Hand-over note: visit to a wholesaler of truck and bus brake parts

The customer supplies fleet workshops and wants an automatic slack adjuster for air-operated S-cam drum brakes. This is the lever between the chamber's push rod and the camshaft, and it takes up lining wear by itself. Forgotten hand adjustment is costing the fleets failed inspections. They expect to sell 50,000 a year.

**What it must fit**
- Camshaft: 1 1/2 inch, 28-tooth spline, with washers and shims for a hub 50 mm thick.
- Push rod: 5/8-18 UNF, at least 12.7 mm engaged. It acts 152.4 mm from the camshaft through the trade's 1/2 inch pin. With the brake released it stands at 105 degrees to the arm, 111 at most.
- Chamber: type 30, 13.3 kN at 6.9 bar, 64 mm full stroke. Its return spring gives 142 N at least.
- Axles differ, so nothing may be anchored to the axle.

**What it must do**
- Leave strokes up to 35 mm alone, and start taking up wear before the legal limit of 50.8 mm.
- Correct by no more than 2 mm of stroke at a time.
- Hold its setting under braking and vibration.
- Let one fitter set it or back it off with small hand tools, without dismantling.
- Last a million everyday stops at 1 to 2 bar and some thousands of full applications.
- Stand out no more than 18 mm past the hub's near face, and not at all past the far face.
- Weigh no more than 3.2 kg.
- Work in salt, water and mud from -25 to +80 °C, with grease at each service.

**Price and maker**
It sells in the middle of the market. Cost counts, but not ahead of a safe brake. The maker is an iron foundry with a gear-cutting machine shop. Its hobbing machine feeds only along the work's axis, and it has no dies for rolling helical teeth.

## Design

**What the brief comes down to**

- Full torque is 13,300 N × 0.1524 m = 2,030 N m. Everyday stops at 2 bar give about 590 N m.
- A 2 mm correction is 2/152.4 rad, or 0.75 degrees of camshaft.
- The wear signal must come from the push rod and the arm alone.

**Turning the camshaft inside its own lever**

1. *A worm and gear carry the torque.* A ratchet wheel straight on the camshaft would need 360/0.75 = 480 teeth. On a 60 mm rim that is a pitch of 0.39 mm, under 68 kN. A worm divides the motion finely and still has thick teeth.

2. *One start, module 2.4, 22 gear teeth, 38 mm between centres.* The worm's working pitch diameter is 2 × 38 − 52.8 = 23.2 mm, so the lead angle is atan(7.54/(π × 23.2)) = 5.9 degrees. The gear can't drive it back if friction is above about 0.096, which greased steel normally exceeds. Two starts would give 11.7 degrees and let the setting slip.

3. *The housing backs the worm.* Full torque puts 2,030/0.0264 = 77 kN along it.
   - This thrust goes through a hardened 15 × 28 mm washer into a shoulder of 439 mm², which bears 175 MPa. The snap ring at the other end only keeps the worm in.
   - The 22.5 degree flanks also push the worm away from the gear with about 32 kN. Its 27.9 mm crests run in a 28 mm bore, which takes that push.

4. *The gear's teeth wrap the worm by 110 degrees*, so that two or three share the load. The worm's thread has a full round root of 1.2 mm radius, because a sharp corner would crack first. Gear and worm are case-hardened 16MnCr5.

**Sensing stroke without an anchor on the axle**

5. *The clevis is the reference.* A control arm fixed to the axle could sense lining clearance directly, but the brief rules out the anchor. The clevis stays in line with the push rod while the arm swings, so it turns on its large pin. A small pin 35 mm away draws a rod and piston out of the housing's barrel.

6. *Why 35 mm.* Each millimetre of play at the piston shifts the trigger by 152.4/35 = 4.4 mm of stroke. At 25 mm it would be 6.1 mm, which uses up more of the window between 35 and 50.8 mm.

7. *A free gap stands for healthy clearance.* The piston crosses 7 mm before it meets a ring in the sleeve. It must then draw the sleeve by one tooth, 2.4 mm. These 9.4 mm take 15.6 degrees of swing, which is 41 mm of stroke.

8. *A helical ratchet makes the correction on release.* The sleeve has 30 left-hand saw teeth outside and splines on the worm inside.
   - Going out, 30 degree ramps lift the pawl.
   - Going in, steep flanks bear on it and the sleeve screws itself round by 12 degrees a tooth. The gear turns 12/22 = 0.55 degrees, or 1.45 mm of stroke.
   - Correcting on release spares the ratchet the braking torque.

**The arm**

9. *Pearlitic ductile iron, 13 mm thick.* Beside the barrel the arm is 44 mm deep and 78 mm from the pin: 13,300 × 78/(13 × 44²/6) = 247 MPa, against a yield of 420. A ferritic grade that yields near 250 would have nothing left. An arm as thick as the hub would waste the mass allowance.

10. *The eye has a hardened bushing*, as the pin turns in it at every stop. The pressed bore is about 12.72 mm for a 12.6 mm pin.

**Letting the fitter in and the road out**

11. *The worm ends in a 7.9 mm square* for an 8 mm wrench. A button lifts the pawl by 1.5 mm, clear of 0.7 mm teeth, and a spring seats it again. The button stands 13.5 mm past the hub's near face, 15 mm when pulled.

12. *Sealing.* The gear has an O-ring in each end face, and the worm a lip seal. The pawl's stem has an O-ring, its cap a copper gasket, and the rod a chloroprene boot. A drilled passage takes grease from the gear's room to the sleeve.

**Making 50,000 a year in this shop**

- Housing: sand cast with one core, parted in the arm's middle plane, machined, and painted with its bores masked. This asks for draft, fillets and stock on the fits.
- Gear: turned from tube, broached, hardened, ground on its rim. The hobber can't plunge into a throat, so each gap is milled on an indexer. This is slow.
- Worm: turned, its round root traced with a narrow tip, splines hobbed, hardened, ground. It needs run-outs for both tools.
- Sleeve: saw teeth chased with two form tools, as there are no rolling dies; then broached, hardened and ground.
- Piston, button, gear cover: sintered, with their slot, knurl and hub along the pressing direction.
- Pawl: metal injection moulded, teeth hardened.
- Clevis: C45, drop forged, both ears reamed in line, quenched and tempered.
- Rod, cap: turned from free-cutting bar. Pins, stem: cold headed.
- Bushing: turned from tube and ground. Boot: moulded. Boot retainer: sawn from tube. Pawl spring: coiled.
- Bought: thrust washer, snap rings, seals, gasket, nipple, dowel, washers and cotters.

**Order of assembly**

1. Press the bushing into the painted housing.
2. Slide the thrust washer down the worm's bore; later the gear's teeth would stand in its way.
3. Put in the gear with its O-rings from the far side, then the cover and its ring.
4. Wind in the worm; fit its snap ring and seal.
5. Pin rod to piston, put both in the sleeve, fit the ring, and slide the sleeve onto the worm's splines.
6. Put the retainer in the boot, pull the boot over the rod and press its foot into the barrel.
7. Build up pawl, stem, spring, cap and button. Turn the pawl until it drops into its egg-shaped pocket, then screw in the cap on its gasket.
8. Fit the nipple and grease.
9. Fit clevis, pins, washers and cotters.
10. Stroke the unit on a test shaft until it clicks.

**Check against the brief**

- Camshaft and 50 mm hub: met; 28 splines, faces 50 mm apart.
- Push rod: met; 152.4 mm arm, 1/2 inch pin, about 23 mm of thread.
- 105 to 111 degrees released: met. At 111 the sleeve's inner end is 26.55 mm along the worm from the camshaft's centre and the floor of its bore 26 mm, which leaves 0.55 mm. A floor at 26.5 mm would leave only 0.05 mm, less than the parts' tolerances. The worm's neck ends 0.5 mm short of the floor, out of the sleeve's way.
- 64 mm stroke: met; from 105 degrees the clevis meets the housing only after 100 mm.
- No axle anchor: met.
- Strokes up to 35 mm left alone: met in service, as the click comes at 41 mm. Right after a hand setting the pawl may sit part way up a ramp, so one smaller click can come sooner. So the fitter's instructions end with the button let go and the square turned back until the pawl stops it, within one tooth.
- Take-up before 50.8 mm: to be tested. With play in pins, splines and pawl, the click is estimated at 43 to 47 mm.
- Correction of 2 mm at most: met in service up to the legal limit, with one click of 1.45 mm. Missed beyond it: a 64 mm stroke draws the sleeve by two or three teeth, depending on play, and corrects 2.9 or 4.4 mm at once. Question to the buyer: may this stand? Even 4.4 mm off leaves 59.6 mm of stroke, and a link that yields after one click would add parts.
- Return spring: to be tested. Adjusting takes an estimated 70 N at the piston, which is 70 × 35/152.4 = 16 N of the 142 N at the push rod.
- Holding the setting: locked by the lead angle; to be tested under vibration.
- Setting by hand: met, with an 8 mm wrench and a lever under the button.
- Standing out: met; 15 mm at most, and nothing past the far face.
- Mass: not shown yet. The estimate with the 60 mm gear, 2.6 to 2.9 kg, comes too near 3.2 kg to settle it, and the larger gear and worm will add to it; to be worked out with their sizes, then weighed.
- Salt, mud and temperature: to be tested.
- Grease at each service: met; the M6 nipple opens into the gear's room, and the passage leads on to the sleeve.
- Life: missed with the 60 mm gear; the larger one is to be tested first. The tooth roots are estimated to hold full torque with a margin of only 1.05 to 1.2, for some thousands of applications. Their fatigue limit is estimated at 900 N m, above the 590 of everyday stops. This is the price of a gear only 60 mm across. A broken tooth would lose that wheel's brake, so gear and worm must grow in proportion, which keeps the lead angle, until their roots hold full torque with at least the arm's margin, 420/247 = 1.7. The arm's eye must swing toward the worm's side, still 152.4 mm from the camshaft, or the rod will lean into the sleeve's ring; sizes, angles and strokes have to be worked out again, as the housing grows toward the 3.2 kg.
- Cost: not costed. Milling the gear's gaps is the operation to watch.
- 50,000 a year: not shown. It means 50,000 × 22 = 1.1 million gaps; the time for each, and so the number of indexers, has to be worked out.

Edges of the iron will also settle slightly at the first full application. The arm's 247 MPa leaves out the 3 mm inside corner beside the barrel. Braking squeezes this corner, but settling leaves it in tension once the brake is released, so the fatigue life there has to be worked out before release, and the radius enlarged if it falls short.

For the buyer: the model that follows still has the 60 mm gear with its worm. We won't release the adjuster until both have grown and the stronger teeth have passed their life test.

design.py (build123d, millimetres) builds the pieces and their assembly, and ends with product, the parts list, where each made piece names the folder of its shop programs. Its other words: bodies: what moves as one, the first standing still; joins: how the copies of a body hold; joints: a tree, each at 0 in the pose drawn; holds_by: the pair that keeps a setting, or hand, or load; flexible: thin and springy; stops: copies that meet at the end of a range; loops: pins that close a linkage; couples: gears, screws, belts and cables; followers: pushed along until they touch; springs: their two ends; order: each copy with the way it comes from, and how far; show: about six seconds of the product at work; stands: false if it is held, hung or bolted down; mounted: what a wall, door or bench holds; set: formed after fitting; pushed: stays until it is moved on; slings: cloth or cord fast to two bodies; part_of: the larger machine; in_place: wound, tied or threaded where it sits; yearly: how many are made in a year; spec: the ratings, loads, sizes and flows of such a product; lead: screwed in along its way. Part 1 of 2:

FILE: design.py
"""Automatic slack adjuster, stroke-sensing: a clevis works a helical ratchet, which turns a worm and the camshaft's gear.

Sizes are in the frame of the housing: origin on the camshaft, x along the worm, y toward it, z toward the pawl's button.
"""
from math import acos, asin, atan2, cos, degrees, hypot, pi, radians, sin, tan

from build123d import *


# Housing, of pearlitic ductile iron EN-GJS-700-2, which yields at 420 MPa as cast
CENTRES = 38  # camshaft to worm
HEAD_R, HEAD_DROP, HEAD_HALF, HEAD_LEAN, CROWN_R, DRAFT = 42.5, 4.5, 21.5, 3.3, 18.3, 2
ARM, ARM_SET, ARM_HALF, EYE_R = 152.4, 3, 6.5, 16  # the arm leans ARM_SET degrees away from the worm
NOTCH, HEEL, BELLY = (74.5, 12.5), (8, -45.5), 2.5  # the arm's outline; its hollow lower edge meets the eye rising BELLY degrees
SPRING_HOLE_D, SPRING_HOLE_AT = 9.5, 100
BARREL_R, COLLAR_R, COLLAR_X, BARREL_END = 17.3, 18.6, 81, 86
RING_R, RING_Z, OPENING_D, OPENING_CHAMFER = 30, 24, 42, 0.7
BACK_R, BACK_Z = 37, RING_Z - 50  # the hub is 50 thick
PAWL_X, BOSS_R, BOSS_Z = 43, 13.2, 26
JOURNAL_D, COVER_D, COVER_BORE, COVER_HUB_D = 60, 62, 39, 46
COVER_GROOVE_D, COVER_GROOVE_Z, COVER_GROOVE_W = 65, BACK_Z + 6.65, 2.15  # for DIN 472 62 x 2, with its 4.5 of edge
WORM_BORE, THRUST_X, THRUST_T, NECK_BORE, MOUTH_X = 28, 18, 2.75, 15, -38.5  # for an LS 1528 bearing washer
PASSAGE_D, PASSAGE_TURN, PASSAGE_RISE, PASSAGE_Z, PASSAGE_L = 4, 40, 32, -7, 20  # grease passes from the gear's room to the sleeve
SPOT_D, SPOT_DEPTH = 6, 2.5  # the passage's spot face, open to the gear's throat
WORM_GROOVE_D, WORM_GROOVE_X, WORM_GROOVE_W = 29.4, -32, 1.3  # for DIN 472 28 x 1.2
SLEEVE_BORE, FLOOR_X, BOOT_SEAT_D, BOOT_SEAT_DEPTH = 22, 26, 30, 6
POCKET_L, POCKET_R, POCKET_TIP_R, POCKET_Z = 13, 5, 3.3, 17.5  # egg-shaped, so that the pawl enters one way only
CAP_THREAD, CAP_PITCH, CAP_THREAD_Z = 16, 1, 19.1
NIPPLE_THREAD, NIPPLE_X, NIPPLE_SEAT_D, NIPPLE_DEPTH = 6, -41, 12, 8
BUSH_D, BUSH_BORE = 16, 12.75  # the bore closes to just over 1/2 inch as the bushing is pressed in
RUN, LOOSE, TIGHT, LEAD_IN, FUNNEL = 0.1, 0.3, 0.05, 0.5, 30  # running play, loose play, press fit, a seat's chamfer, its angle for rubber

# Worm gear, for a camshaft with the 1 1/2 inch, 28-tooth spline
SPLINES, SPLINE_MAJOR, SPLINE_MINOR, SPLINE_GAP, SPLINE_FLANK = 28, 38.4, 35.2, 1, 30
GEAR_HALF, RECESS_D, RECESS_DEPTH, GREASE_GROOVE_D, GREASE_GROOVE_W = 16, 40, 3, 39.5, 2
# The teeth wrap 110 degrees of the worm and touch it along lines, at half the thread's depth; two or three share the load.
MODULE, TEETH, PRESSURE, BACKLASH, THROAT_R, TIP_PLAY, ROOT_PLAY, GEAR_PLAY = 2.4, 22, 22.5, 0.15, 14, 0.4, 0.9, 0.15
ORING_BORE, ORING_CORD, ORING_GROOVE_W, ORING_GROOVE_DEPTH = 46, 2, 2.6, 1.45  # in the end faces, clear of the journals
GREASE_HOLE_D = 1.5  # from the middle of two gaps into the grease groove, away from the teeth's loaded ends
LEAD = pi * MODULE

# Worm shaft, along x: one start of the gear's module, and fine hobbed splines that the sleeve slides on
WORM_D = WORM_BORE - RUN  # the crests run in the bore, which backs them against the gear's push
WORM_ROOT, CREST, THREAD_X, RELIEF_X, RELIEF_D, END_PLAY = 19.2, 2.3, -12, -24.5, 18.8, 0.1  # the lead angle is under 6 degrees
ROOT_R = (LEAD - CREST - (WORM_D - WORM_ROOT) * tan(radians(PRESSURE))) / 2 / tan(radians(45 - PRESSURE / 2))  # one round from flank to flank
FLANK_D, WORM_TIP = WORM_ROOT + 2 * ROOT_R * (1 - sin(radians(PRESSURE))), 2 * ROOT_R * cos(radians(PRESSURE))  # where the round begins
SQUARE, SQUARE_D, SQUARE_X, SQUARE_L, SEAL_SHAFT_D = 7.9, 11, -49, 8, 12  # for an 8 mm wrench
DRIVE_MODULE, DRIVE_TEETH, DRIVE_PRESSURE, DRIVE_X, DRIVE_END, WAIST_D, CENTRE_HOLE = 0.8, 15, 20, 35.5, 51, 9.8, 3

# Actuator
SLEEVE_D, SLEEVE_FLOOR, PISTON_BORE, SLEEVE_LIP, FREE_GAP = SLEEVE_BORE - LOOSE, 25.3, 16, 2.5, 7  # the first click comes at 41 mm of stroke
STARTS, SAW_PITCH, SAW_L, SAW_RELIEF = 30, 2.4, 21, 4  # left-hand saw teeth at 47 degrees; a click takes up 1.5 mm of stroke
SAW_DEPTH, SAW_LAND, SAW_FLANK, RAMP, RAMP_DEPTH = 0.7, 0.55, 3, 30, 0.45
PISTON_L, PISTON_FLOOR, PISTON_PIN_AT, PISTON_PIN_D, PISTON_PIN_L, VENT_D = 13, 2.5, 7.5, 4, 14, 3
PISTON_RING_D, PISTON_RING_BORE, PISTON_RING_T = 16.8, 13.5, 1

# Rod, of the one-piece kind, and boot
ROD_L, ROD_D, ROD_PAST = 83, 11, 5
BLADE_D, BLADE_T, BLADE_PAST, BLADE_L, NOSE_AT, NOSE_L = 8.5, 4, 4, 9, 16, 22
LIP_AT, LIP_W, LIP_D = 32, 2.5, 9
FLANGE_R, FLANGE_T, BEAD_R, BEAD_X, BOOT_R, STEP_X, DOME_R, DOME_X = 18.7, 3, 15.4, 5.5, 14.2, 14, 12.7, 26
DOME_ROUND, DIMPLE_R, DIMPLE_X, NECK_R, NECK_END, BOOT_LEAN = 4.6, 6.4, 23, 7.2, 36.5, 4
BOOT_WALL = 1  # even from bead to neck, so that the dome rolls inward with the rod
RETAINER_D, RETAINER_WALL, RETAINER_L, FOOT_BORE = 27, 1, 6.5, 26  # the boot's foot is squeezed by a quarter
SNUG = 0.945  # the neck is moulded this much of the rod's width

# Pawl, cap and button, along z
CAP_AF, CAP_T, GASKET_D, GASKET_T = 19, 3.5, 20, 1.5
BUTTON_D, BUTTON_T, BUTTON_Z, BUTTON_EDGE, KNURLS, KNURL_DEPTH, STAKE_D, STAKE_T = 14, 3.5, 37.5, 0.4, 40, 0.35, 5.6, 0.8
PAWL_BACK, PAWL_LIFT, STEM_D, STEM_END_D, STEM_DEPTH, BUTTON_NECK_D = 18.5, 1.5, 5, 4, 5, 8  # the pawl is 2.5 in its pocket before the cap's thread catches
CAP_BORE, CAP_FLOOR, CAP_RELIEF, SPRING_D, SPRING_WIRE, SPRING_FREE = 9.5, 27.5, 2, 7.5, 0.8, 12.5
GLAND_D, GLAND_L, GLAND_CORD, SEAT_WASHER = 7.5, 2, 1.5, (5.3, 9, 1)  # the stem's O-ring lies behind an ISO 7092 washer
BUTTON_GAP = 0.6  # keeps the button off the cap, so that the pawl seats in the teeth

# Clevis, about its large pin, for 1/2 and 1/4 inch pins and a 5/8-18 UNF push rod
PIN_SPACING, LARGE_D, SMALL_D, PIN_PLAY, COTTER_PLAY = 35, 12.7, 6.35, 0.1, 0.5
EAR_IN, EAR_OUT, EAR_R, EAR_TOP, FORK_HALF, FORGE_DRAFT = 7.3, 13.3, 7.8, 45, 12.3, 3.5
LOOP_IN, LOOP_OUT, LOOP_TOP, SLOT_Y, FORK_Y = 11, 17, -13.5, -25.3, -31.5
SOCKET_D, SOCKET_Y, PUSH_ROD_D, PUSH_ROD_PITCH = 24.8, -48.5, 25.4 * 5 / 8, 25.4 / 18
LARGE_TIP, SMALL_TIP, LARGE_COTTER, SMALL_COTTER = 24.5, 22, 3.2, 2
LARGE_HEAD, SMALL_HEAD = (19, 3.5), (9.5, 2)
LARGE_WASHER, SMALL_WASHER = (13, 24, 2.5), (6.4, 12, 1.6)  # ISO 7089
WASHER_Z = EAR_OUT + PIN_PLAY
LARGE_HOLE_Z = WASHER_Z + LARGE_WASHER[2] + COTTER_PLAY + LARGE_COTTER / 2
SMALL_HOLE_Z = WASHER_Z + SMALL_WASHER[2] + COTTER_PLAY + SMALL_COTTER / 2

TILT, SWING, LARGE_TURN, SMALL_TURN = 5, 22.5, -52, 10

HOME, BOTTOM, OVERRUN = 34.5, 41.4, 6.1
DRAWN = 3.5  # how much further the overrun draws the sleeve
GEAR_END = GEAR_HALF + GEAR_PLAY
SHOULDER_X = THRUST_X + THRUST_T
SEAL_X = WORM_GROOVE_X - WORM_GROOVE_W
EYE = Vector(ARM, 0).rotate(Axis.Z, -ARM_SET)
SPRING_HOLE = EYE.normalized() * SPRING_HOLE_AT
SMALL_PIN = EYE + Vector(0, PIN_SPACING).rotate(Axis.Z, -SWING)
ROD_SLOPE = degrees(asin((CENTRES - SMALL_PIN.Y) / ROD_L))
PISTON_X = SMALL_PIN.X - ROD_L * cos(radians(ROD_SLOPE))
RING_AT = SLEEVE_FLOOR + FREE_GAP + PISTON_L
SLEEVE_L = RING_AT + PISTON_RING_T + SLEEVE_LIP
SLEEVE_X = PISTON_X - PISTON_PIN_AT + PISTON_L - RING_AT
CAP_Z = BOSS_Z + GASKET_T
CAP_END = PAWL_BACK + PAWL_LIFT
SHOULDER_Z = CAP_Z + CAP_T + BUTTON_GAP
SPRING_END = CAP_FLOOR - SEAT_WASHER[2]
UP = (Align.CENTER, Align.CENTER, Align.MIN)


def turned(*points, axis=Axis.Z):
    """The solid of revolution of an outline of (diameter, place along the axis)."""
    with BuildPart() as body:
        with BuildSketch(Plane.XZ if axis == Axis.Z else Plane.XY):
            Polygon(*[(d / 2, at) if axis == Axis.Z else (at, d / 2) for d, at in points], align=None)
        revolve(axis=axis)
    return body.part


def tube(outside, inside, z0, z1):
    return turned((inside, z0), (outside, z0), (outside, z1), (inside, z1))


def polar(r, angle):
    return Vector(r, 0).rotate(Axis.Z, angle)


def touch(centre, r, point, side):
    """The angle at which a line from the point touches the circle."""
    away = Vector(point) - Vector(centre)
    return degrees(atan2(away.Y, away.X) + side * acos(r / away.length))


def corners(sketch, *points):
    return [sketch.vertices().sort_by_distance(point)[0] for point in points]


def blend(builder, solid, radius):
    """Adds a solid, with a fillet where it meets what is there."""
    before = builder.part
    add(solid)
    fillet(new_edges(before, solid, combined=builder.part), radius)


def involute(module, teeth, flank, thinner=BACKLASH, dedendum=1.25, addendum=1):
    """The section of a splined shaft, with a tooth on +x."""
    pitch_r, pressure = module * teeth / 2, radians(flank)
    base, root, tip = pitch_r * cos(pressure), pitch_r - dedendum * module, pitch_r + addendum * module

    def half(r):
        roll = acos(min(base / r, 1))
        return degrees(pi / 2 / teeth - thinner / 2 / pitch_r + tan(pressure) - pressure - tan(roll) + roll)

    with BuildSketch() as section:
        with BuildLine():
            for k in range(teeth):
                at, step = 360 * k / teeth, 360 / teeth
                for side in (-1, 1):
                    ThreePointArc(*[polar(r, at + side * half(r)) for r in (root, pitch_r, tip)])
                ThreePointArc(*[polar(tip, at + side * half(tip)) for side in (-1, 0, 1)])
                ThreePointArc(*[polar(root, at + a) for a in (half(root), step / 2, step - half(root))])
        make_face()
    return section.face()


def housing_head():
    lean = degrees(asin(CROWN_R / hypot(CENTRES, HEAD_HALF)) - atan2(HEAD_HALF, CENTRES))
    with BuildPart() as head:
        with BuildSketch():
            with BuildLine():
                chin = CenterArc((0, -HEAD_DROP), HEAD_R, 180 - HEAD_LEAN, 180 + HEAD_LEAN)
                Polyline(chin @ 1, (HEAD_R, 60), chin @ 0 - (chin % 0) * 65, chin @ 0)
            make_face()
        extrude(amount=25, dir=(0, 0, 1))
        draft(head.faces() - head.faces().filter_by(Axis.Z), Plane.XY, DRAFT)
        mirror(about=Plane.XY)
        with BuildSketch(Plane.YZ) as section:  # the cheeks lean in toward the crown
            with BuildLine():
                crown = CenterArc((CENTRES, 0), CROWN_R, -90 - lean, 180 + 2 * lean)
                Polyline(crown @ 1, (0, HEAD_HALF), (-50, HEAD_HALF), (-50, -HEAD_HALF), (0, -HEAD_HALF), crown @ 0)
            make_face()
            fillet(corners(section, (0, HEAD_HALF), (0, -HEAD_HALF)), 100)
        extrude(amount=50, both=True, mode=Mode.INTERSECT)
        walls = head.faces().filter_by(lambda face: 0.02 < abs(face.normal_at().Z) < 0.05)
        fillet([edge for wall in walls for edge in wall.edges() if abs((edge @ 0.5).Z) > 12], 2.5)
    return head.part


def housing_arm():
    with BuildPart() as arm:
        with BuildSketch() as outline:
            with BuildLine():
                eye = CenterArc(EYE, EYE_R, BELLY - 90, touch(EYE, EYE_R, NOTCH, -1) + 90 - BELLY)
                Polyline(eye @ 1, NOTCH, (NOTCH[0], CENTRES), (0, CENTRES), (0, -30), HEEL)
                TangentArc(eye @ 0, HEEL, tangent=-(eye % 0))
            make_face()
            fillet(corners(outline, NOTCH), 3)
        extrude(amount=ARM_HALF, both=True, taper=DRAFT)
        fillet([e for e in arm.edges() if abs((e @ 0.5).Z) > ARM_HALF - 0.1 and (e @ 0.5).X > 20 and (e @ 0.5).Y < 30], 2)
    return arm.part


def housing_casting(stock=0):
    """The solid casting, with stock on the faces that are milled."""
    barrel = Pos(0, CENTRES) * turned(
        (0, 10), (2 * BARREL_R, 10), (2 * BARREL_R, COLLAR_X - 2.5), (2 * COLLAR_R, COLLAR_X),
        (2 * COLLAR_R, BARREL_END + stock), (0, BARREL_END + 1.5 * stock), axis=Axis.X)
    with BuildPart() as casting:
        add(housing_arm())
        blend(casting, barrel, 5)
        blend(casting, housing_head(), 4)
        for x, y, r, z, radius in (PAWL_X, CENTRES, BOSS_R, BOSS_Z, 3), (0, 0, RING_R, RING_Z, 2), (0, 0, BACK_R, BACK_Z, 1.5):
            high = abs(z) + stock
            blend(casting, Solid.make_cone(r, r - high * tan(radians(DRAFT)), high, Plane((x, y), z_dir=(0, 0, z))), radius)
    return casting.part


def pawl_outline(play=0):
    """The pawl's pocket; its wide end takes the sleeve's push."""
    lean = degrees(asin((POCKET_R - POCKET_TIP_R) / (POCKET_L - POCKET_R - POCKET_TIP_R)))
    with BuildSketch() as egg:
        with BuildLine():
            wide = CenterArc((POCKET_R - POCKET_L / 2, 0), POCKET_R - play / 2, 90 - lean, 180 + 2 * lean)
            narrow = CenterArc((POCKET_L / 2 - POCKET_TIP_R, 0), POCKET_TIP_R - play / 2, lean - 90, 180 - 2 * lean)
            Line(wide @ 1, narrow @ 0)
            Line(narrow @ 1, wide @ 0)
        make_face()
    return egg.face()


PASSAGE = Rot(0, 0, PASSAGE_TURN) * Pos(JOURNAL_D / 2, 0, PASSAGE_Z) * Rot(0, 90 - PASSAGE_RISE, 0)  # steep enough for the chuck to enter the far opening


def make_housing():
    seat_x, outside, flare = BARREL_END - BOOT_SEAT_DEPTH, -HEAD_R - 1, 2 * tan(radians(FUNNEL))
    with BuildPart() as housing:
        add(housing_casting())
        # The gear's room, open to the far side; the bushing's seat; the hole for a return spring
        add(turned((0, BACK_Z), (COVER_D + 2 * LEAD_IN, BACK_Z), (COVER_D, BACK_Z + LEAD_IN), (COVER_D, -GEAR_END),
                   (JOURNAL_D, -GEAR_END), (JOURNAL_D, GEAR_END), (OPENING_D, GEAR_END),
                   (OPENING_D, RING_Z - OPENING_CHAMFER), (OPENING_D + 2 * OPENING_CHAMFER, RING_Z), (0, RING_Z)), mode=Mode.SUBTRACT)
        add(tube(COVER_GROOVE_D, 0, COVER_GROOVE_Z - COVER_GROOVE_W, COVER_GROOVE_Z), mode=Mode.SUBTRACT)
        with Locations(Plane(EYE + (0, 0, -ARM_HALF), z_dir=(0, 0, -1))):
            CounterSinkHole(BUSH_D / 2, BUSH_D / 2 + LEAD_IN, counter_sink_angle=90)
        with Locations(SPRING_HOLE):
            Hole(SPRING_HOLE_D / 2)
        # The stepped bore for seal, ring, worm, washer, sleeve and boot, and the grease's way to the sleeve
        with Locations((0, CENTRES)):
            add(turned((0, outside), (WORM_BORE + flare * (MOUTH_X - outside), outside), (WORM_BORE, MOUTH_X), (WORM_BORE, SEAL_X),
                       (WORM_GROOVE_D, SEAL_X), (WORM_GROOVE_D, WORM_GROOVE_X), (WORM_BORE, WORM_GROOVE_X),
                       (WORM_BORE, SHOULDER_X), (NECK_BORE, SHOULDER_X), (NECK_BORE, FLOOR_X), (SLEEVE_BORE, FLOOR_X), (SLEEVE_BORE, seat_x),
                       (BOOT_SEAT_D, seat_x), (BOOT_SEAT_D, BARREL_END - 1), (BOOT_SEAT_D + flare, BARREL_END), (0, BARREL_END),
                       axis=Axis.X), mode=Mode.SUBTRACT)
        with Locations(PASSAGE):
            add(tube(SPOT_D, 0, -SPOT_D, SPOT_DEPTH), mode=Mode.SUBTRACT)
            add(tube(PASSAGE_D, 0, 0, PASSAGE_L), mode=Mode.SUBTRACT)
        # The cap's thread, and the pocket that keeps the pawl from turning
        with Locations((PAWL_X, CENTRES, BOSS_Z)):
            Hole(CAP_THREAD / 2, BOSS_Z - CAP_THREAD_Z)
            Hole((CAP_THREAD - CAP_PITCH) / 2, BOSS_Z - POCKET_Z)
        extrude(Pos(PAWL_X, CENTRES, POCKET_Z) * pawl_outline(), POCKET_Z - SLEEVE_BORE / 2 + 2, dir=(0, 0, -1), mode=Mode.SUBTRACT)
        chamfer(housing.faces().sort_by_distance((PAWL_X, CENTRES + POCKET_R + 1, POCKET_Z))[0].inner_wires()[0].edges(), LEAD_IN)
        # The grease nipple's seat, thread and passage
        with Locations((0, -HEAD_DROP)):
            add(turned((0, outside), (NIPPLE_SEAT_D, outside), (NIPPLE_SEAT_D, NIPPLE_X), (NIPPLE_THREAD, NIPPLE_X),
                       (NIPPLE_THREAD, NIPPLE_X + NIPPLE_DEPTH), (NIPPLE_THREAD - 1, NIPPLE_X + NIPPLE_DEPTH), (NIPPLE_THREAD - 1, -25), (0, -25),
                       axis=Axis.X), mode=Mode.SUBTRACT)
    return housing.part


def make_bushing():
    d, half = BUSH_D + TIGHT, ARM_HALF
    with BuildPart() as bushing:
        Cylinder(d / 2, 2 * half)
        chamfer(bushing.edges().filter_by(GeomType.CIRCLE), 0.4)
        Hole(BUSH_BORE / 2)
    return bushing.part


def spline_outline():
    """The camshaft spline's corners."""
    mouth = SPLINE_GAP + (SPLINE_MAJOR - SPLINE_MINOR) * tan(radians(SPLINE_FLANK))
    gap = [(SPLINE_MINOR, -mouth), (SPLINE_MAJOR, -SPLINE_GAP), (SPLINE_MAJOR, SPLINE_GAP), (SPLINE_MINOR, mouth)]
    return [polar(d / 2, 360 * k / SPLINES + degrees(w / d)) for k in range(SPLINES) for d, w in gap]


def gap_flank(r, angle, side):
    """A point on the flank of the gear's gap on +y, r from the worm's axis and this angle off the middle plane.

    The flank lies as far out as the worm's thread reaches while the gear rolls past it.
    """
    x, y, z = 0, CENTRES - r * cos(radians(angle)), r * sin(radians(angle))
    for _ in range(3):
        radius, reach = hypot(x, y), []
        for roll in (k / 100 for k in range(-80, 81)):
            below = CENTRES - radius * cos(roll)
            depth = WORM_D / 2 - hypot(below, z)
            if depth > -BACKLASH:
                thread = (CREST + BACKLASH) / 2 + depth * tan(radians(PRESSURE)) - side * MODULE / 2 * atan2(z, below)
                reach.append(roll + (thread - radius * sin(roll)) / (MODULE * TEETH / 2))
        x = side * y * tan(max(reach))
    return Vector(x, y, z)


def tooth_gap():
    """The throated gap on +y, with a round root, lofted round the worm."""
    sections = []
    for angle in range(-60, 61, 15):
        left, right = ([gap_flank(WORM_D / 2 - depth, angle, side) for depth in (0, 0.8, 2, 3.5, 5)] for side in (-1, 1))
        down = Vector(0, -ROOT_PLAY).rotate(Axis.X, -angle)
        root = [left[0] + (right[0] - left[0]) * across + down * deep for across, deep in ((0.2, 0.72), (0.5, 1), (0.8, 0.72))]
        with BuildLine() as section:
            Spline(*reversed(left), *root, *right)
            Line(right[-1], left[-1])
        sections.append(section.wire())
    return Solid.make_loft(sections)


THROAT_D = 2 * (CENTRES - TIP_PLAY) - WORM_ROOT
GREASE_HOLES = [Rot(0, 0, side * 90) * Pos(THROAT_D / 2, 0) * Rot(0, -90, 0) for side in (-1, 1)]

def make_gear():
    """It runs in the housing on its whole rim, and goes in either way round."""
    groove_d = ORING_BORE + ORING_CORD
    with BuildPart() as gear:
        Cylinder((JOURNAL_D - RUN) / 2, 2 * GEAR_HALF)
        chamfer(gear.edges().filter_by(GeomType.CIRCLE), LOOSE)
        Torus(THROAT_D / 2 + THROAT_R, THROAT_R, mode=Mode.SUBTRACT)
        with BuildSketch():
            Polygon(*spline_outline(), align=None)
        extrude(amount=GEAR_HALF, both=True, mode=Mode.SUBTRACT)
        Cylinder(GREASE_GROOVE_D / 2, GREASE_GROOVE_W, mode=Mode.SUBTRACT)
        with Locations(Plane.XY, -Plane.XY):
            add(tube(RECESS_D, 0, GEAR_HALF - RECESS_DEPTH, GEAR_HALF), mode=Mode.SUBTRACT)
            add(tube(groove_d + ORING_GROOVE_W, groove_d - ORING_GROOVE_W, GEAR_HALF - ORING_GROOVE_DEPTH, GEAR_HALF), mode=Mode.SUBTRACT)
        with Locations(*GREASE_HOLES):
            Cylinder(GREASE_HOLE_D / 2, JOURNAL_D / 4, align=UP, mode=Mode.SUBTRACT)
        with PolarLocations(0, TEETH):
            add(tooth_gap(), mode=Mode.SUBTRACT)
    return gear.part


def make_cover():
    """Closes the gear's room; its hub, flush with the housing, takes the camshaft's washer."""
    with BuildPart() as cover:
        add(tube(COVER_D + TIGHT, COVER_BORE, COVER_GROOVE_Z, -GEAR_END))
        chamfer(cover.edges().filter_by(GeomType.CIRCLE).group_by(SortBy.RADIUS)[-1].sort_by(Axis.Z)[-1], LOOSE)
        add(tube(COVER_HUB_D, COVER_BORE, BACK_Z, COVER_GROOVE_Z))
    return cover.part


def worm_outline(stock=0):
    """The worm shaft as turned: (diameter, place), with stock on its journals and crests, which are ground."""
    journal, neck, seal = WORM_D + stock, NECK_BORE - RUN + stock, SEAL_SHAFT_D + stock
    back, front, square, drive = WORM_GROOVE_X + END_PLAY, THRUST_X - END_PLAY, SQUARE_X + SQUARE_L, DRIVE_MODULE * (DRIVE_TEETH + 2)
    return [(SQUARE_D - 1, SQUARE_X), (SQUARE_D, SQUARE_X + 0.5), (SQUARE_D, square), (seal, square + 1), (seal, back), (journal, back),
            (journal, RELIEF_X), (RELIEF_D, RELIEF_X), (RELIEF_D, THREAD_X), (journal, THREAD_X), (journal, front), (neck, front),
            (neck, FLOOR_X - 0.5), (WAIST_D, FLOOR_X - 0.5), (WAIST_D, DRIVE_X), (drive, DRIVE_X), (drive, DRIVE_END - 1), (drive - 2, DRIVE_END)]


def make_worm():
    """Along z; the groove crosses +x at z = 0."""
    top = WORM_D / 2 + 0.5
    flare = (top - FLANK_D / 2) * tan(radians(PRESSURE))
    with BuildPart() as groove:
        with BuildLine():
            Helix(LEAD, LEAD, top)
        with BuildSketch(Plane.XZ):
            with BuildLine():
                root = ThreePointArc((FLANK_D / 2, WORM_TIP / 2), (WORM_ROOT / 2, 0), (FLANK_D / 2, -WORM_TIP / 2))
                Polyline(root @ 1, (top, -WORM_TIP / 2 - flare), (top, WORM_TIP / 2 + flare), root @ 0)
            make_face()
        sweep(is_frenet=True)
    with BuildPart() as worm:
        add(turned((0, SQUARE_X), *worm_outline(), (CENTRE_HOLE, DRIVE_END), (0, DRIVE_END - CENTRE_HOLE * cos(radians(30)))))
        for turn in range(-2, 3):
            add(Pos(0, 0, turn * LEAD) * groove.part, mode=Mode.SUBTRACT)
        with BuildSketch(Plane.XY.offset(DRIVE_X)):
            Circle(NECK_BORE / 2)
            add(involute(DRIVE_MODULE, DRIVE_TEETH, DRIVE_PRESSURE, addendum=1.1), mode=Mode.SUBTRACT)
        extrude(amount=DRIVE_END - DRIVE_X, mode=Mode.SUBTRACT)
        with BuildSketch(Plane.XY.offset(SQUARE_X)):
            Circle(SEAL_SHAFT_D / 2)
            Rectangle(SQUARE, SQUARE, mode=Mode.SUBTRACT)
        extrude(amount=SQUARE_L, mode=Mode.SUBTRACT)
    return worm.part


def drive_socket():
    """The sleeve's inner splines."""
    return involute(DRIVE_MODULE, DRIVE_TEETH, DRIVE_PRESSURE, thinner=-0.1, dedendum=0.7, addendum=1.25)


def saw_tooth():
    """One pitch of the ratchet as (place, radius): root land, steep flank, tip land, and the ramp with a relief at its foot."""
    root, tip, steep = SLEEVE_D / 2 - SAW_DEPTH, SLEEVE_D / 2, tan(radians(SAW_FLANK))
    foot = SAW_PITCH - (SAW_DEPTH - RAMP_DEPTH) * steep
    crest = foot - RAMP_DEPTH / tan(radians(RAMP))
    return [(0, root), (crest - SAW_LAND - SAW_DEPTH * steep, root), (crest - SAW_LAND, tip), (crest, tip), (foot, tip - RAMP_DEPTH), (SAW_PITCH, root)]


def make_sleeve():
    """Along z from its inner end; a root land begins on +x at z = 0."""
    per_mm, tooth = 360 / (STARTS * SAW_PITCH), saw_tooth()
    with BuildSketch() as section:
        with BuildLine():
            for k in range(STARTS):
                for (a, r), (b, s) in zip(tooth, tooth[1:]):
                    ThreePointArc(*[polar(r + (s - r) * t, (k * SAW_PITCH + a + (b - a) * t) * per_mm) for t in (0, 0.5, 1)])
        make_face()
    with BuildPart() as sleeve:
        add(Solid.extrude_linear_with_rotation(section.face(), (0, 0, 0), (0, 0, SAW_L), -SAW_L * per_mm))
        add(tube(SLEEVE_D - 2 * SAW_DEPTH - 0.3, 0, SAW_L, SAW_L + SAW_RELIEF))
        add(tube(SLEEVE_D, 0, SAW_L + SAW_RELIEF, SLEEVE_L))
        add(tube(PISTON_BORE, 0, SLEEVE_FLOOR, SLEEVE_L), mode=Mode.SUBTRACT)
        add(tube(PISTON_RING_D, 0, RING_AT, RING_AT + PISTON_RING_T + 0.1), mode=Mode.SUBTRACT)
        extrude(drive_socket(), SLEEVE_FLOOR, dir=(0, 0, 1), mode=Mode.SUBTRACT)
    return sleeve.part


def make_piston():
    """Along z, about its pin, which lies along y."""
    with BuildPart() as piston:
        add(tube(PISTON_BORE - LOOSE, 0, -PISTON_PIN_AT, PISTON_L - PISTON_PIN_AT))
        with Locations((0, 0, PISTON_FLOOR - PISTON_PIN_AT)):
            Box(PISTON_BORE, BLADE_T + LOOSE, PISTON_L, align=UP, mode=Mode.SUBTRACT)
        Hole(VENT_D / 2)  # lets grease through, so that the piston doesn't suck the sleeve along
        with Locations(Plane.XZ):
            Hole(PISTON_PIN_D / 2)
    return piston.part


def rod_outline():
    end = ROD_L + ROD_PAST
    return [(BLADE_D - 2, -BLADE_PAST), (BLADE_D, 1 - BLADE_PAST), (BLADE_D, NOSE_AT), (ROD_D, NOSE_L), (ROD_D, LIP_AT), (LIP_D, LIP_AT),
            (LIP_D, LIP_AT + LIP_W), (ROD_D, LIP_AT + LIP_W), (ROD_D, end - 0.6), (ROD_D - 1.2, end)]


def make_rod():
    """Along z from the piston pin; both pins lie along y."""
    with BuildPart() as rod:
        add(turned((0, -BLADE_PAST), *rod_outline(), (0, ROD_L + ROD_PAST)))
        with Locations(*[(0, side * (BLADE_T + ROD_D) / 2, -BLADE_PAST) for side in (-1, 1)]):
            Box(ROD_D, ROD_D, BLADE_PAST + BLADE_L, align=UP, mode=Mode.SUBTRACT)
        with Locations(Plane.XZ):
            Hole((PISTON_PIN_D + PIN_PLAY) / 2)
            with Locations((0, ROD_L)):
                Hole(SMALL_D / 2)
    return rod.part


def boot_dome(wall=0):
    """The boot's rolling part, or with a wall the room in it. It leans toward the rod."""
    step = [(STEP_X - 0.4 * wall, BOOT_R - wall), (STEP_X + 2 - 0.4 * wall, DOME_R - wall)]
    roll = [(DOME_X - wall, DOME_R - wall), (DOME_X - wall, DIMPLE_R + wall), (DIMPLE_X - wall, DIMPLE_R + wall)]
    with BuildPart() as dome:
        with BuildSketch() as skin:
            Polygon((FLANGE_T + 0.5, 0), (FLANGE_T + 0.5, BOOT_R - wall), *step, *roll, (DIMPLE_X - wall, 0), align=None)
            for corner, radius in zip(step + roll, (2.5 - wall, 2.5 + wall, DOME_ROUND - wall, 1.6 - wall, 0.6 + wall)):
                fillet(corners(skin, corner), radius)
        revolve(axis=Axis.X)
    return dome.part.rotate(Axis((BEAD_X, 0, 0), (0, 0, 1)), -BOOT_LEAN)


def boot_parts():
    """The boot's outside and the room in it, along x from the barrel's end.

    The rod always leans toward the arm, by 8 to 10 degrees; the neck is moulded so, where the rod would bend a round one
    """
    foot, on_rod = BOOT_SEAT_D / 2 + 0.1, Pos(PISTON_X - BARREL_END, 0) * Rot(0, 0, -ROD_SLOPE)
    neck_x, shoulder, bore = DIMPLE_X + BARREL_END - PISTON_X - BOOT_WALL, RETAINER_L - BOOT_SEAT_DEPTH, SNUG * ROD_D
    with BuildPart() as outside:
        with BuildSketch() as skin:
            lead_in = [(-BOOT_SEAT_DEPTH, foot - 0.7), (2 - BOOT_SEAT_DEPTH, foot)]
            Polygon((-BOOT_SEAT_DEPTH, 0), *lead_in, (0, foot), (0, FLANGE_R), (FLANGE_T, FLANGE_R), (FLANGE_T, BEAD_R + 1.3),
                    (FLANGE_T - 0.8, BEAD_R + 1.3), (FLANGE_T - 0.8, BEAD_R), (BEAD_X, BEAD_R), (BEAD_X, 0), align=None)
            fillet(corners(skin, (BEAD_X, BEAD_R), (FLANGE_T, FLANGE_R)), 0.6)
        revolve(axis=Axis.X)
        add(boot_dome())
        add(on_rod * turned((0, neck_x), (2 * NECK_R, neck_x), (2 * NECK_R, LIP_AT), (2 * NECK_R - 1, LIP_AT + 1), (2 * NECK_R - 1, NECK_END - 1),
                            (ROD_D + 1, NECK_END), (0, NECK_END), axis=Axis.X))
    with BuildPart() as room:
        stop = RETAINER_D - 2 * RETAINER_WALL
        add(turned((0, -BOOT_SEAT_DEPTH), (FOOT_BORE, -BOOT_SEAT_DEPTH), (FOOT_BORE, shoulder), (stop, shoulder), (stop, BEAD_X), (0, BEAD_X), axis=Axis.X))
        add(boot_dome(BOOT_WALL))
        add(on_rod * turned((0, neck_x - 3), (bore, neck_x - 3), (bore, LIP_AT), (SNUG * LIP_D, LIP_AT), (SNUG * LIP_D, LIP_AT + LIP_W), (bore, LIP_AT + LIP_W),
                            (bore, NECK_END), (0, NECK_END), axis=Axis.X))
    return outside.part, room.part


def make_boot():
    outside, room = boot_parts()
    with BuildPart() as boot:
        add(outside)
        add(room, mode=Mode.SUBTRACT)
    return boot.part


def make_retainer():
    """Spreads the boot's foot against its seat."""
    with BuildPart() as retainer:
        Cylinder(RETAINER_D / 2, RETAINER_L, align=UP)
        Hole(RETAINER_D / 2 - RETAINER_WALL)
    return retainer.part


SAW_ANGLE = degrees(atan2(STARTS * SAW_PITCH, pi * (SLEEVE_D - SAW_DEPTH)))
SAW_PHASE = (SLEEVE_X - PAWL_X) % SAW_PITCH


def pawl_teeth():
    """What lies before the pawl's face: the sleeve's teeth, unrolled, with their ramps run down to the root."""
    shift, lift = -0.15, 0.1  # play at the steep flanks and at the roots
    _, root, tip, crest, *_ = saw_tooth()
    tooth = [root, tip, crest, (crest[0] + SAW_DEPTH / tan(radians(RAMP)), root[1])]
    teeth = [(k * SAW_PITCH + at + shift, r + lift) for k in range(-6, 6) for at, r in tooth]
    with BuildPart() as rack:
        with BuildSketch(Plane.XZ):
            Polygon((teeth[0][0], 5), *teeth, (teeth[-1][0], 5), align=None)
        extrude(amount=POCKET_L, dir=polar(1, 90 - SAW_ANGLE), both=True)
    return rack.part


def make_pawl():
    with BuildPart() as pawl:
        with BuildSketch(Plane.XY.offset(PAWL_BACK)):
            add(pawl_outline(LOOSE))
        extrude(amount=SLEEVE_D / 2 - 1 - PAWL_BACK, taper=0.5)
        add(pawl_teeth(), mode=Mode.SUBTRACT)
        with Locations((0, 0, PAWL_BACK)):
            Hole(STEM_D / 2, STEM_DEPTH)
    return pawl.part


def stem_outline():
    """The stem from its knurled end to the button's shoulder."""
    foot, d = PAWL_BACK - STEM_DEPTH, STEM_D + TIGHT
    return [(0, foot), (d - 0.6, foot), (d, foot + 0.5), (d, SHOULDER_Z), (STEM_END_D - 0.05, SHOULDER_Z)]


def make_stem():
    """Staked into the button's countersink with a centre punch."""
    with BuildPart() as stem:
        add(turned(*stem_outline(), (STEM_END_D - 0.05, BUTTON_Z - STAKE_T), (STAKE_D - 0.05, BUTTON_Z), (2.4, BUTTON_Z), (0, BUTTON_Z - 1.2)))
    return stem.part


def knurl_outline():
    """The corners of the button's straight knurl."""
    tooth = [(0, KNURL_DEPTH), (0.35, 0), (0.65, 0)]
    return [polar(BUTTON_D / 2 - sunk, (k + part) * 360 / KNURLS) for k in range(KNURLS) for part, sunk in tooth]


def make_button():
    with BuildPart() as button:
        add(tube(BUTTON_D - 2 * KNURL_DEPTH - 0.3, 0, BUTTON_Z - BUTTON_T, BUTTON_Z))
        chamfer(button.edges().filter_by(GeomType.CIRCLE), BUTTON_EDGE)
        with BuildSketch(Plane.XY.offset(BUTTON_Z - BUTTON_T / 2)):
            Polygon(*knurl_outline(), align=None)
        extrude(amount=BUTTON_T / 2 - BUTTON_EDGE, both=True)
        add(tube(BUTTON_NECK_D, 0, SHOULDER_Z, BUTTON_Z - BUTTON_T))
        with Locations((0, 0, BUTTON_Z)):
            CounterSinkHole(STEM_END_D / 2, STAKE_D / 2, counter_sink_angle=90)
    return button.part


def make_cap():
    relief, top = CAP_THREAD - 1.5 * CAP_PITCH, CAP_Z + CAP_T
    with BuildPart() as cap:
        with BuildSketch(Plane.XY.offset(CAP_Z)):
            RegularPolygon(CAP_AF / 2, 6, major_radius=False)
        extrude(amount=CAP_T)
        add(turned((0, CAP_Z), (CAP_AF + 4, CAP_Z), (CAP_AF + 4, top - 1), (CAP_AF + 0.5, top), (0, top)), mode=Mode.INTERSECT)
        add(turned((0, CAP_END), (relief, CAP_END), (CAP_THREAD, CAP_END + 0.75 * CAP_PITCH), (CAP_THREAD, CAP_Z - CAP_RELIEF),
                   (relief, CAP_Z - CAP_RELIEF), (relief, CAP_Z), (0, CAP_Z)))
        add(tube(CAP_BORE, 0, CAP_END, CAP_FLOOR), mode=Mode.SUBTRACT)
        add(tube(GLAND_D, 0, CAP_FLOOR, CAP_FLOOR + GLAND_L), mode=Mode.SUBTRACT)
        Hole((STEM_D + LOOSE) / 2, top)
    return cap.part


def make_spring():
    return tube(SPRING_D, SPRING_D - 2 * SPRING_WIRE, 0, SPRING_END - PAWL_BACK)


def clevis_socket(stock):
    """Half of it."""
    with BuildPart() as socket:
        with BuildSketch(Plane.XZ.offset(-FORK_Y - 3)):
            with BuildLine():  # the round is flattened a little, so that it leaves the die
                arc = SagittaArc((0, SOCKET_D / 2), (0, -SOCKET_D / 2), SOCKET_D / 2 * tan(radians(45 - FORGE_DRAFT / 2)))
                Line(arc @ 1, arc @ 0)
            make_face()
        extrude(amount=FORK_Y + 3 - SOCKET_Y + 3 * stock, dir=(0, -1, 0))
        if stock:
            split(bisect_by=Plane((0, SOCKET_Y - 2 * stock), z_dir=polar(1, 90 + FORGE_DRAFT)))
    return socket.part


def clevis_forging(stock=0):
    """Parted at x = 0, with stock on the socket's end."""
    top, low = EAR_TOP + 2, FORK_Y - 1
    outer = [(LOOP_TOP, EAR_OUT), (LOOP_TOP - 5.5, LOOP_OUT), (FORK_Y, LOOP_OUT)]
    inner = [(SLOT_Y, LOOP_IN), (LOOP_TOP - 6, LOOP_IN), (LOOP_TOP - 1, EAR_IN)]
    with BuildPart() as clevis:
        with BuildSketch(Plane.YZ) as fork:
            Polygon((top, EAR_OUT), *outer, (FORK_Y, 0), (SLOT_Y, 0), *inner, (top, EAR_IN), align=None)
            fillet(corners(fork, *outer), 8)
            fillet(corners(fork, *inner), 4.2)
            mirror(about=Plane.XZ)
        extrude(amount=FORK_HALF + 1, taper=FORGE_DRAFT)
        with BuildSketch() as side:
            with BuildLine():
                lean = touch((0, EAR_TOP - EAR_R), EAR_R, (FORK_HALF, LOOP_TOP), 1)
                tip = CenterArc((0, EAR_TOP - EAR_R), EAR_R, lean, 180 - 2 * lean)
                Polyline(tip @ 1, (-FORK_HALF, LOOP_TOP), (-FORK_HALF, low), (FORK_HALF, low), (FORK_HALF, LOOP_TOP), tip @ 0)
            make_face()
            fillet(corners(side, (FORK_HALF, LOOP_TOP)), 20)
        extrude(amount=LOOP_OUT + 1, both=True, mode=Mode.INTERSECT)
        flanks = clevis.faces().filter_by(lambda face: face.normal_at().X > 0.5)
        fillet([e for flank in flanks for e in flank.edges() - flank.edges().filter_by(Axis.Z) if (e @ 0.5).X > 1], 1.5)
        blend(clevis, clevis_socket(stock), 1)
        mirror(about=Plane.YZ)
    return clevis.part


def make_clevis():
    with BuildPart() as clevis:
        add(clevis_forging())
        Hole(LARGE_D / 2)
        with Locations((0, PIN_SPACING)):
            Hole(SMALL_D / 2)
        with BuildSketch(Plane.XZ.offset(-SOCKET_Y)):
            Circle(PUSH_ROD_D / 2)
        extrude(amount=SOCKET_Y - SLOT_Y - 2, mode=Mode.SUBTRACT)
    return clevis.part


def pin_outline(hole, head, tip):
    (across, high), d = head, hole - PIN_PLAY
    return [(0, -EAR_OUT - high), (across - 1, -EAR_OUT - high), (across, -EAR_OUT - high + 0.5), (across, -EAR_OUT), (d, -EAR_OUT), (d, tip - d / 12), (d * 0.88, tip), (0, tip)]


def make_pin(hole, head, tip, cotter, cotter_z):
    with BuildPart() as pin:
        add(turned(*pin_outline(hole, head, tip)))
        with Locations(Plane.XZ * Pos(0, cotter_z)):
            Hole(cotter / 2)
    return pin.part


def make_large_pin():
    return make_pin(LARGE_D, LARGE_HEAD, LARGE_TIP, LARGE_COTTER, LARGE_HOLE_Z)


def make_small_pin():
    return make_pin(SMALL_D, SMALL_HEAD, SMALL_TIP, SMALL_COTTER, SMALL_HOLE_Z)


# Bought parts


def make_cotter(size, pin, eye_length, legs):
    """ISO 1234, of half-round wire, the eye toward +y. legs: (length, degrees spread) on -x and +x; one is nipped short."""
    r, gap, eye, neck = 0.45 * size, 0.02, 0.7 + size / 4, pin / 2 + 0.2
    (left, a), (right, b) = legs
    half = [(gap, -neck), (gap, neck), (eye, neck + eye_length - 1.6 * eye), (eye, neck + eye_length)]
    with BuildPart() as cotter:
        with BuildLine():
            wire = FilletPolyline(Vector(gap, -neck) + polar(right, b - 90), *half, *[(-x, y) for x, y in reversed(half)],
                                  Vector(-gap, -neck) + polar(left, -90 - a), radius=0.99 * eye)
        with BuildSketch(Plane(wire @ 0, x_dir=polar(1, b), z_dir=wire % 0)):
            Circle(r)
            split(bisect_by=Plane.YZ)
        sweep()
    return cotter.part


def make_circlip(groove, bore, thickness):
    """DIN 472, in its groove."""
    with BuildPart() as ring:
        with BuildSketch():
            Circle(groove / 2)
            Circle(bore / 2, mode=Mode.SUBTRACT)
            Rectangle(groove, bore / 3, align=(Align.MIN, Align.CENTER), mode=Mode.SUBTRACT)
            with Locations(*[polar(bore / 2, side * 20) for side in (-1, 1)]):  # lugs for the pliers
                Circle((groove - bore) / 3)
                Circle((groove - bore) / 8, mode=Mode.SUBTRACT)
        extrude(amount=thickness)
    return ring.part


def make_washer(bore, outside, thickness):
    return tube(outside, bore, 0, thickness)


def make_piston_pin():
    return tube(PISTON_PIN_D, 0, 0, PISTON_PIN_L)

def make_oring(bore, cord):
    with BuildPart() as ring:
        Torus((bore + cord) / 2, cord / 2)
    return ring.part


def make_worm_seal():
    """Rubber-cased lip seal 12 x 28 x 5, its lip outward, so that grease can purge."""
    d, lip = WORM_BORE + 0.3, SEAL_SHAFT_D - 0.4
    return turned((d, 0), (d, -5), (d - 4, -5), (d - 4, -2), (lip + 5, -2), (lip + 4, -4.5), (lip, -4.5), (lip, -3.5), (lip + 2, 0))


def make_nipple():
    """DIN 71412 A, M6."""
    with BuildPart() as nipple:
        with BuildSketch():
            RegularPolygon(3.5, 6, major_radius=False)
        extrude(amount=3)
        add(turned((0, -5.5), (NIPPLE_THREAD, -5.5), (NIPPLE_THREAD, 3), (4.8, 4), (4.8, 6), (6.5, 7.5), (4.5, 10), (0, 10)))
        Hole(1, 10)
    return nipple.part


POSE = Pos(0, 0, HEAD_R + HEAD_DROP * cos(radians(TILT))) * Rot(0, -TILT, 0) * Rot(90, 0, 0)
WORM_TURN = 90 - SAW_PHASE * 360 / (STARTS * SAW_PITCH)  # the sleeve's teeth stand in the pawl's


def along(x, y=CENTRES):
    """The place of a piece whose z runs along the worm."""
    return POSE * Pos(x, y) * Plane.YZ.location


def at(*point):
    return tuple((POSE * Pos(*point)).position)


def way(*direction):
    return tuple(Vector(at(*direction)) - POSE.position)


def wound(angle):
    """How far the worm turns while the clevis comes back by this angle."""
    pin = EYE + Vector(0, PIN_SPACING).rotate(Axis.Z, angle - SWING)
    back = PISTON_X - pin.X + (ROD_L**2 - (CENTRES - pin.Y) ** 2) ** 0.5
    return max(back - FREE_GAP, 0) * 360 / (STARTS * SAW_PITCH)


if __name__ == "__main__":
    on_pawl = POSE * Pos(PAWL_X, CENTRES)
    on_rod = POSE * Pos(PISTON_X, CENTRES) * Rot(0, 0, -ROD_SLOPE) * Plane.YZ.location
    large_pin, small_pin = POSE * Pos(EYE) * Rot(0, 0, LARGE_TURN), POSE * Pos(SMALL_PIN) * Rot(0, 0, SMALL_TURN)
    spin = Rot(0, 0, WORM_TURN)
    oring, oring_z = make_oring(ORING_BORE, ORING_CORD), (GEAR_HALF - ORING_GROOVE_DEPTH + GEAR_END) / 2
    assembly = Compound(children=[
        POSE * make_housing(),  # Housing-1
        POSE * Pos(EYE) * make_bushing(),  # Bushing-1
        POSE * Rot(0, 0, WORM_TURN / TEETH) * make_gear(),  # Worm gear-1
        *[POSE * Pos(0, 0, z) * oring for z in (oring_z, -oring_z)],  # Gear seal
        POSE * make_cover(),  # Gear cover-1
        POSE * Pos(0, 0, COVER_GROOVE_Z - 2) * make_circlip(COVER_GROOVE_D, 54, 2),  # Cover ring-1
        along(0) * spin * make_worm(),  # Worm shaft-1
        along(THRUST_X) * make_washer(NECK_BORE + RUN, WORM_BORE - RUN, THRUST_T),  # Thrust washer-1
        along(WORM_GROOVE_X - 1.2) * make_circlip(WORM_GROOVE_D, 23.6, 1.2),  # Worm ring-1
        along(SEAL_X) * make_worm_seal(),  # Worm seal-1
        along(SLEEVE_X) * spin * make_sleeve(),  # Actuator sleeve-1
        along(PISTON_X) * make_piston(),  # Piston-1
        POSE * Pos(PISTON_X, CENTRES, -PISTON_PIN_L / 2) * make_piston_pin(),  # Piston pin-1
        along(SLEEVE_X + RING_AT) * make_washer(PISTON_RING_BORE, PISTON_RING_D, PISTON_RING_T),  # Piston ring-1
        on_rod * make_rod(),  # Actuator rod-1
        POSE * Pos(BARREL_END, CENTRES) * make_boot(),  # Boot-1
        along(BARREL_END - BOOT_SEAT_DEPTH) * make_retainer(),  # Boot retainer-1
        on_pawl * make_pawl(),  # Pawl-1
        on_pawl * make_stem(),  # Pull stem-1
        on_pawl * Pos(0, 0, PAWL_BACK) * make_spring(),  # Pawl spring-1
        on_pawl * Pos(0, 0, SPRING_END) * make_washer(*SEAT_WASHER),  # Seat washer-1
        on_pawl * Pos(0, 0, CAP_FLOOR + GLAND_L / 2) * make_oring(STEM_D, GLAND_CORD),  # Stem seal-1
        on_pawl * Pos(0, 0, BOSS_Z) * make_washer(CAP_THREAD + 0.2, GASKET_D, GASKET_T),  # Cap gasket-1
        on_pawl * Rot(0, 0, 30) * make_cap(),  # Pawl cap-1
        on_pawl * make_button(),  # Button-1
        along(NIPPLE_X, -HEAD_DROP) * Rot(180, 0, 0) * make_nipple(),  # Grease nipple-1
        POSE * Pos(EYE) * Rot(0, 0, -SWING) * make_clevis(),  # Clevis-1
        large_pin * make_large_pin(),  # Large pin-1
        small_pin * make_small_pin(),  # Small pin-1
        large_pin * Pos(0, 0, WASHER_Z) * make_washer(*LARGE_WASHER),  # Large washer-1
        small_pin * Pos(0, 0, WASHER_Z) * make_washer(*SMALL_WASHER),  # Small washer-1
        large_pin * Pos(0, 0, LARGE_HOLE_Z) * make_cotter(LARGE_COTTER, LARGE_D, 5, [(23, 55), (16, 0.5)]),  # Large cotter-1
        small_pin * Pos(0, 0, SMALL_HOLE_Z) * make_cotter(SMALL_COTTER, SMALL_D, 5.5, [(15, 48), (11, 8)]),  # Small cotter-1
    ])

YELLOW_ZINC, BLACK_ZINC = "#b8a468 zinc", "#26262a zinc"
RELEASE = [HOME * k / 15 for k in range(1, 16)]
product = {
    "name": "Automatic slack adjuster",
    "yearly": 50000,
    "pieces": {
        "Housing": {"folder": "housing", "material": "ductile iron", "finish": "black paint",
                    "threads": [{"male": False, "d": CAP_THREAD, "pitch": CAP_PITCH, "from": [PAWL_X, CENTRES, BOSS_Z], "to": [PAWL_X, CENTRES, CAP_THREAD_Z]}]},
        "Bushing": {"folder": "bushing", "material": "case-hardening steel 16MnCr5", "finish": "steel"},
        "Worm gear": {"folder": "gear", "material": "case-hardening steel 16MnCr5", "finish": "blackened steel"},
        "Gear seal": {"bought": f"ORING {ORING_BORE}x{ORING_CORD}", "material": "rubber NBR"},
        "Gear cover": {"folder": "cover", "material": "sintered steel", "finish": "blackened steel"},
        "Cover ring": {"bought": "circlip DIN 472 62 x 2", "material": "spring steel", "finish": "blackened steel", "flexible": True},
        "Worm shaft": {"folder": "worm", "material": "case-hardening steel 16MnCr5", "finish": "blackened steel"},
        "Thrust washer": {"bought": "bearing washer LS 1528, 15 x 28 x 2.75, hardened and ground", "material": "bearing steel 100Cr6", "finish": "steel"},
        "Worm ring": {"bought": "circlip DIN 472 28 x 1.2", "material": "spring steel", "finish": "blackened steel", "flexible": True},
        "Worm seal": {"bought": "lip seal 12 x 28 x 5", "material": "rubber NBR", "finish": "black rubber"},
        "Actuator sleeve": {"folder": "sleeve", "material": "case-hardening steel 16MnCr5", "finish": "steel"},
        "Piston": {"folder": "piston", "material": "sintered steel", "finish": "steel"},
        "Piston pin": {"bought": f"ISO2338 {PISTON_PIN_D}x{PISTON_PIN_L}"},
        "Piston ring": {"bought": "spiral retaining ring for a 16 bore", "material": "spring steel", "finish": "steel", "flexible": True},
        "Actuator rod": {"folder": "rod", "material": "free-cutting steel 11SMnPb30", "finish": BLACK_ZINC},
        "Boot": {"folder": "boot", "material": "rubber CR", "finish": "black rubber"},
        "Boot retainer": {"folder": "retainer", "material": "mild steel S235", "finish": "zinc steel"},
        "Pawl": {"folder": "pawl", "material": "case-hardening steel 16MnCr5", "finish": "steel"},
        "Pull stem": {"folder": "stem", "material": "cold-heading steel C10C", "finish": BLACK_ZINC, "set": True},
        "Pawl spring": {"folder": "spring", "material": "spring steel", "finish": "steel"},
        "Seat washer": {"bought": "washer ISO 7092 M5", "material": "steel", "finish": "zinc steel"},
        "Stem seal": {"bought": f"ORING {STEM_D}x{GLAND_CORD}", "material": "rubber NBR"},
        "Cap gasket": {"bought": "sealing ring DIN 7603 A 16 x 20 x 1.5", "material": "copper", "finish": "copper"},
        "Pawl cap": {"folder": "cap", "material": "free-cutting steel 11SMnPb30", "finish": YELLOW_ZINC,
                     "threads": [{"male": True, "d": CAP_THREAD, "pitch": CAP_PITCH, "from": [0, 0, CAP_END], "to": [0, 0, CAP_Z - CAP_RELIEF]}]},
        "Button": {"folder": "button", "material": "sintered steel", "finish": YELLOW_ZINC},
        "Grease nipple": {"bought": "grease nipple DIN 71412 A M6", "material": "steel", "finish": "zinc steel",
                          "threads": [{"male": True, "d": NIPPLE_THREAD, "pitch": 1, "from": [0, 0, 0], "to": [0, 0, -5.5]}]},
        "Clevis": {"folder": "clevis", "material": "steel C45", "finish": YELLOW_ZINC,
                   "threads": [{"male": False, "d": PUSH_ROD_D, "pitch": PUSH_ROD_PITCH, "from": [0, SOCKET_Y, 0], "to": [0, SLOT_Y, 0]}]},
        "Large pin": {"folder": "large_pin", "material": "case-hardening steel 16MnCr5", "finish": BLACK_ZINC},
        "Small pin": {"folder": "small_pin", "material": "case-hardening steel 16MnCr5", "finish": YELLOW_ZINC},
        "Large washer": {"bought": "ISO7089 M12", "finish": "zinc steel"},
        "Small washer": {"bought": "ISO7089 M6", "finish": "zinc steel"},
        "Large cotter": {"bought": "split pin ISO 1234 3.2 x 32", "material": "mild steel S235", "finish": "zinc steel", "set": True},
        "Small cotter": {"bought": "split pin ISO 1234 2 x 20", "material": "mild steel S235", "finish": "zinc steel", "set": True},
    },
    "stands": False,
    "part_of": "truck drum brake",
    "mounted": ["Worm gear-1"],
    "bodies": {
        "housing": ["Housing-1"],
        "gear": ["Worm gear-1", "Gear seal-1", "Gear seal-2"],
        "worm": ["Worm shaft-1"],
        "sleeve": ["Actuator sleeve-1", "Piston ring-1"],
        "piston": ["Piston-1", "Piston pin-1"],
        "rod": ["Actuator rod-1"],
        "pawl": ["Pawl-1", "Pull stem-1", "Button-1"],
        "clevis": ["Clevis-1", "Large pin-1", "Small pin-1", "Large washer-1", "Small washer-1", "Large cotter-1", "Small cotter-1"],
    },
    "joins": [
        ["Bushing-1", "Housing-1", "press"], ["Gear cover-1", "Housing-1", "press"], ["Worm seal-1", "Housing-1", "press"],
        ["Cover ring-1", "Housing-1", "snap"], ["Worm ring-1", "Housing-1", "snap"],
        ["Boot-1", "Housing-1", "press"], ["Boot retainer-1", "Boot-1", "press"],
        ["Pull stem-1", "Pawl-1", "press"], ["Pull stem-1", "Button-1", "stake"],
    ],
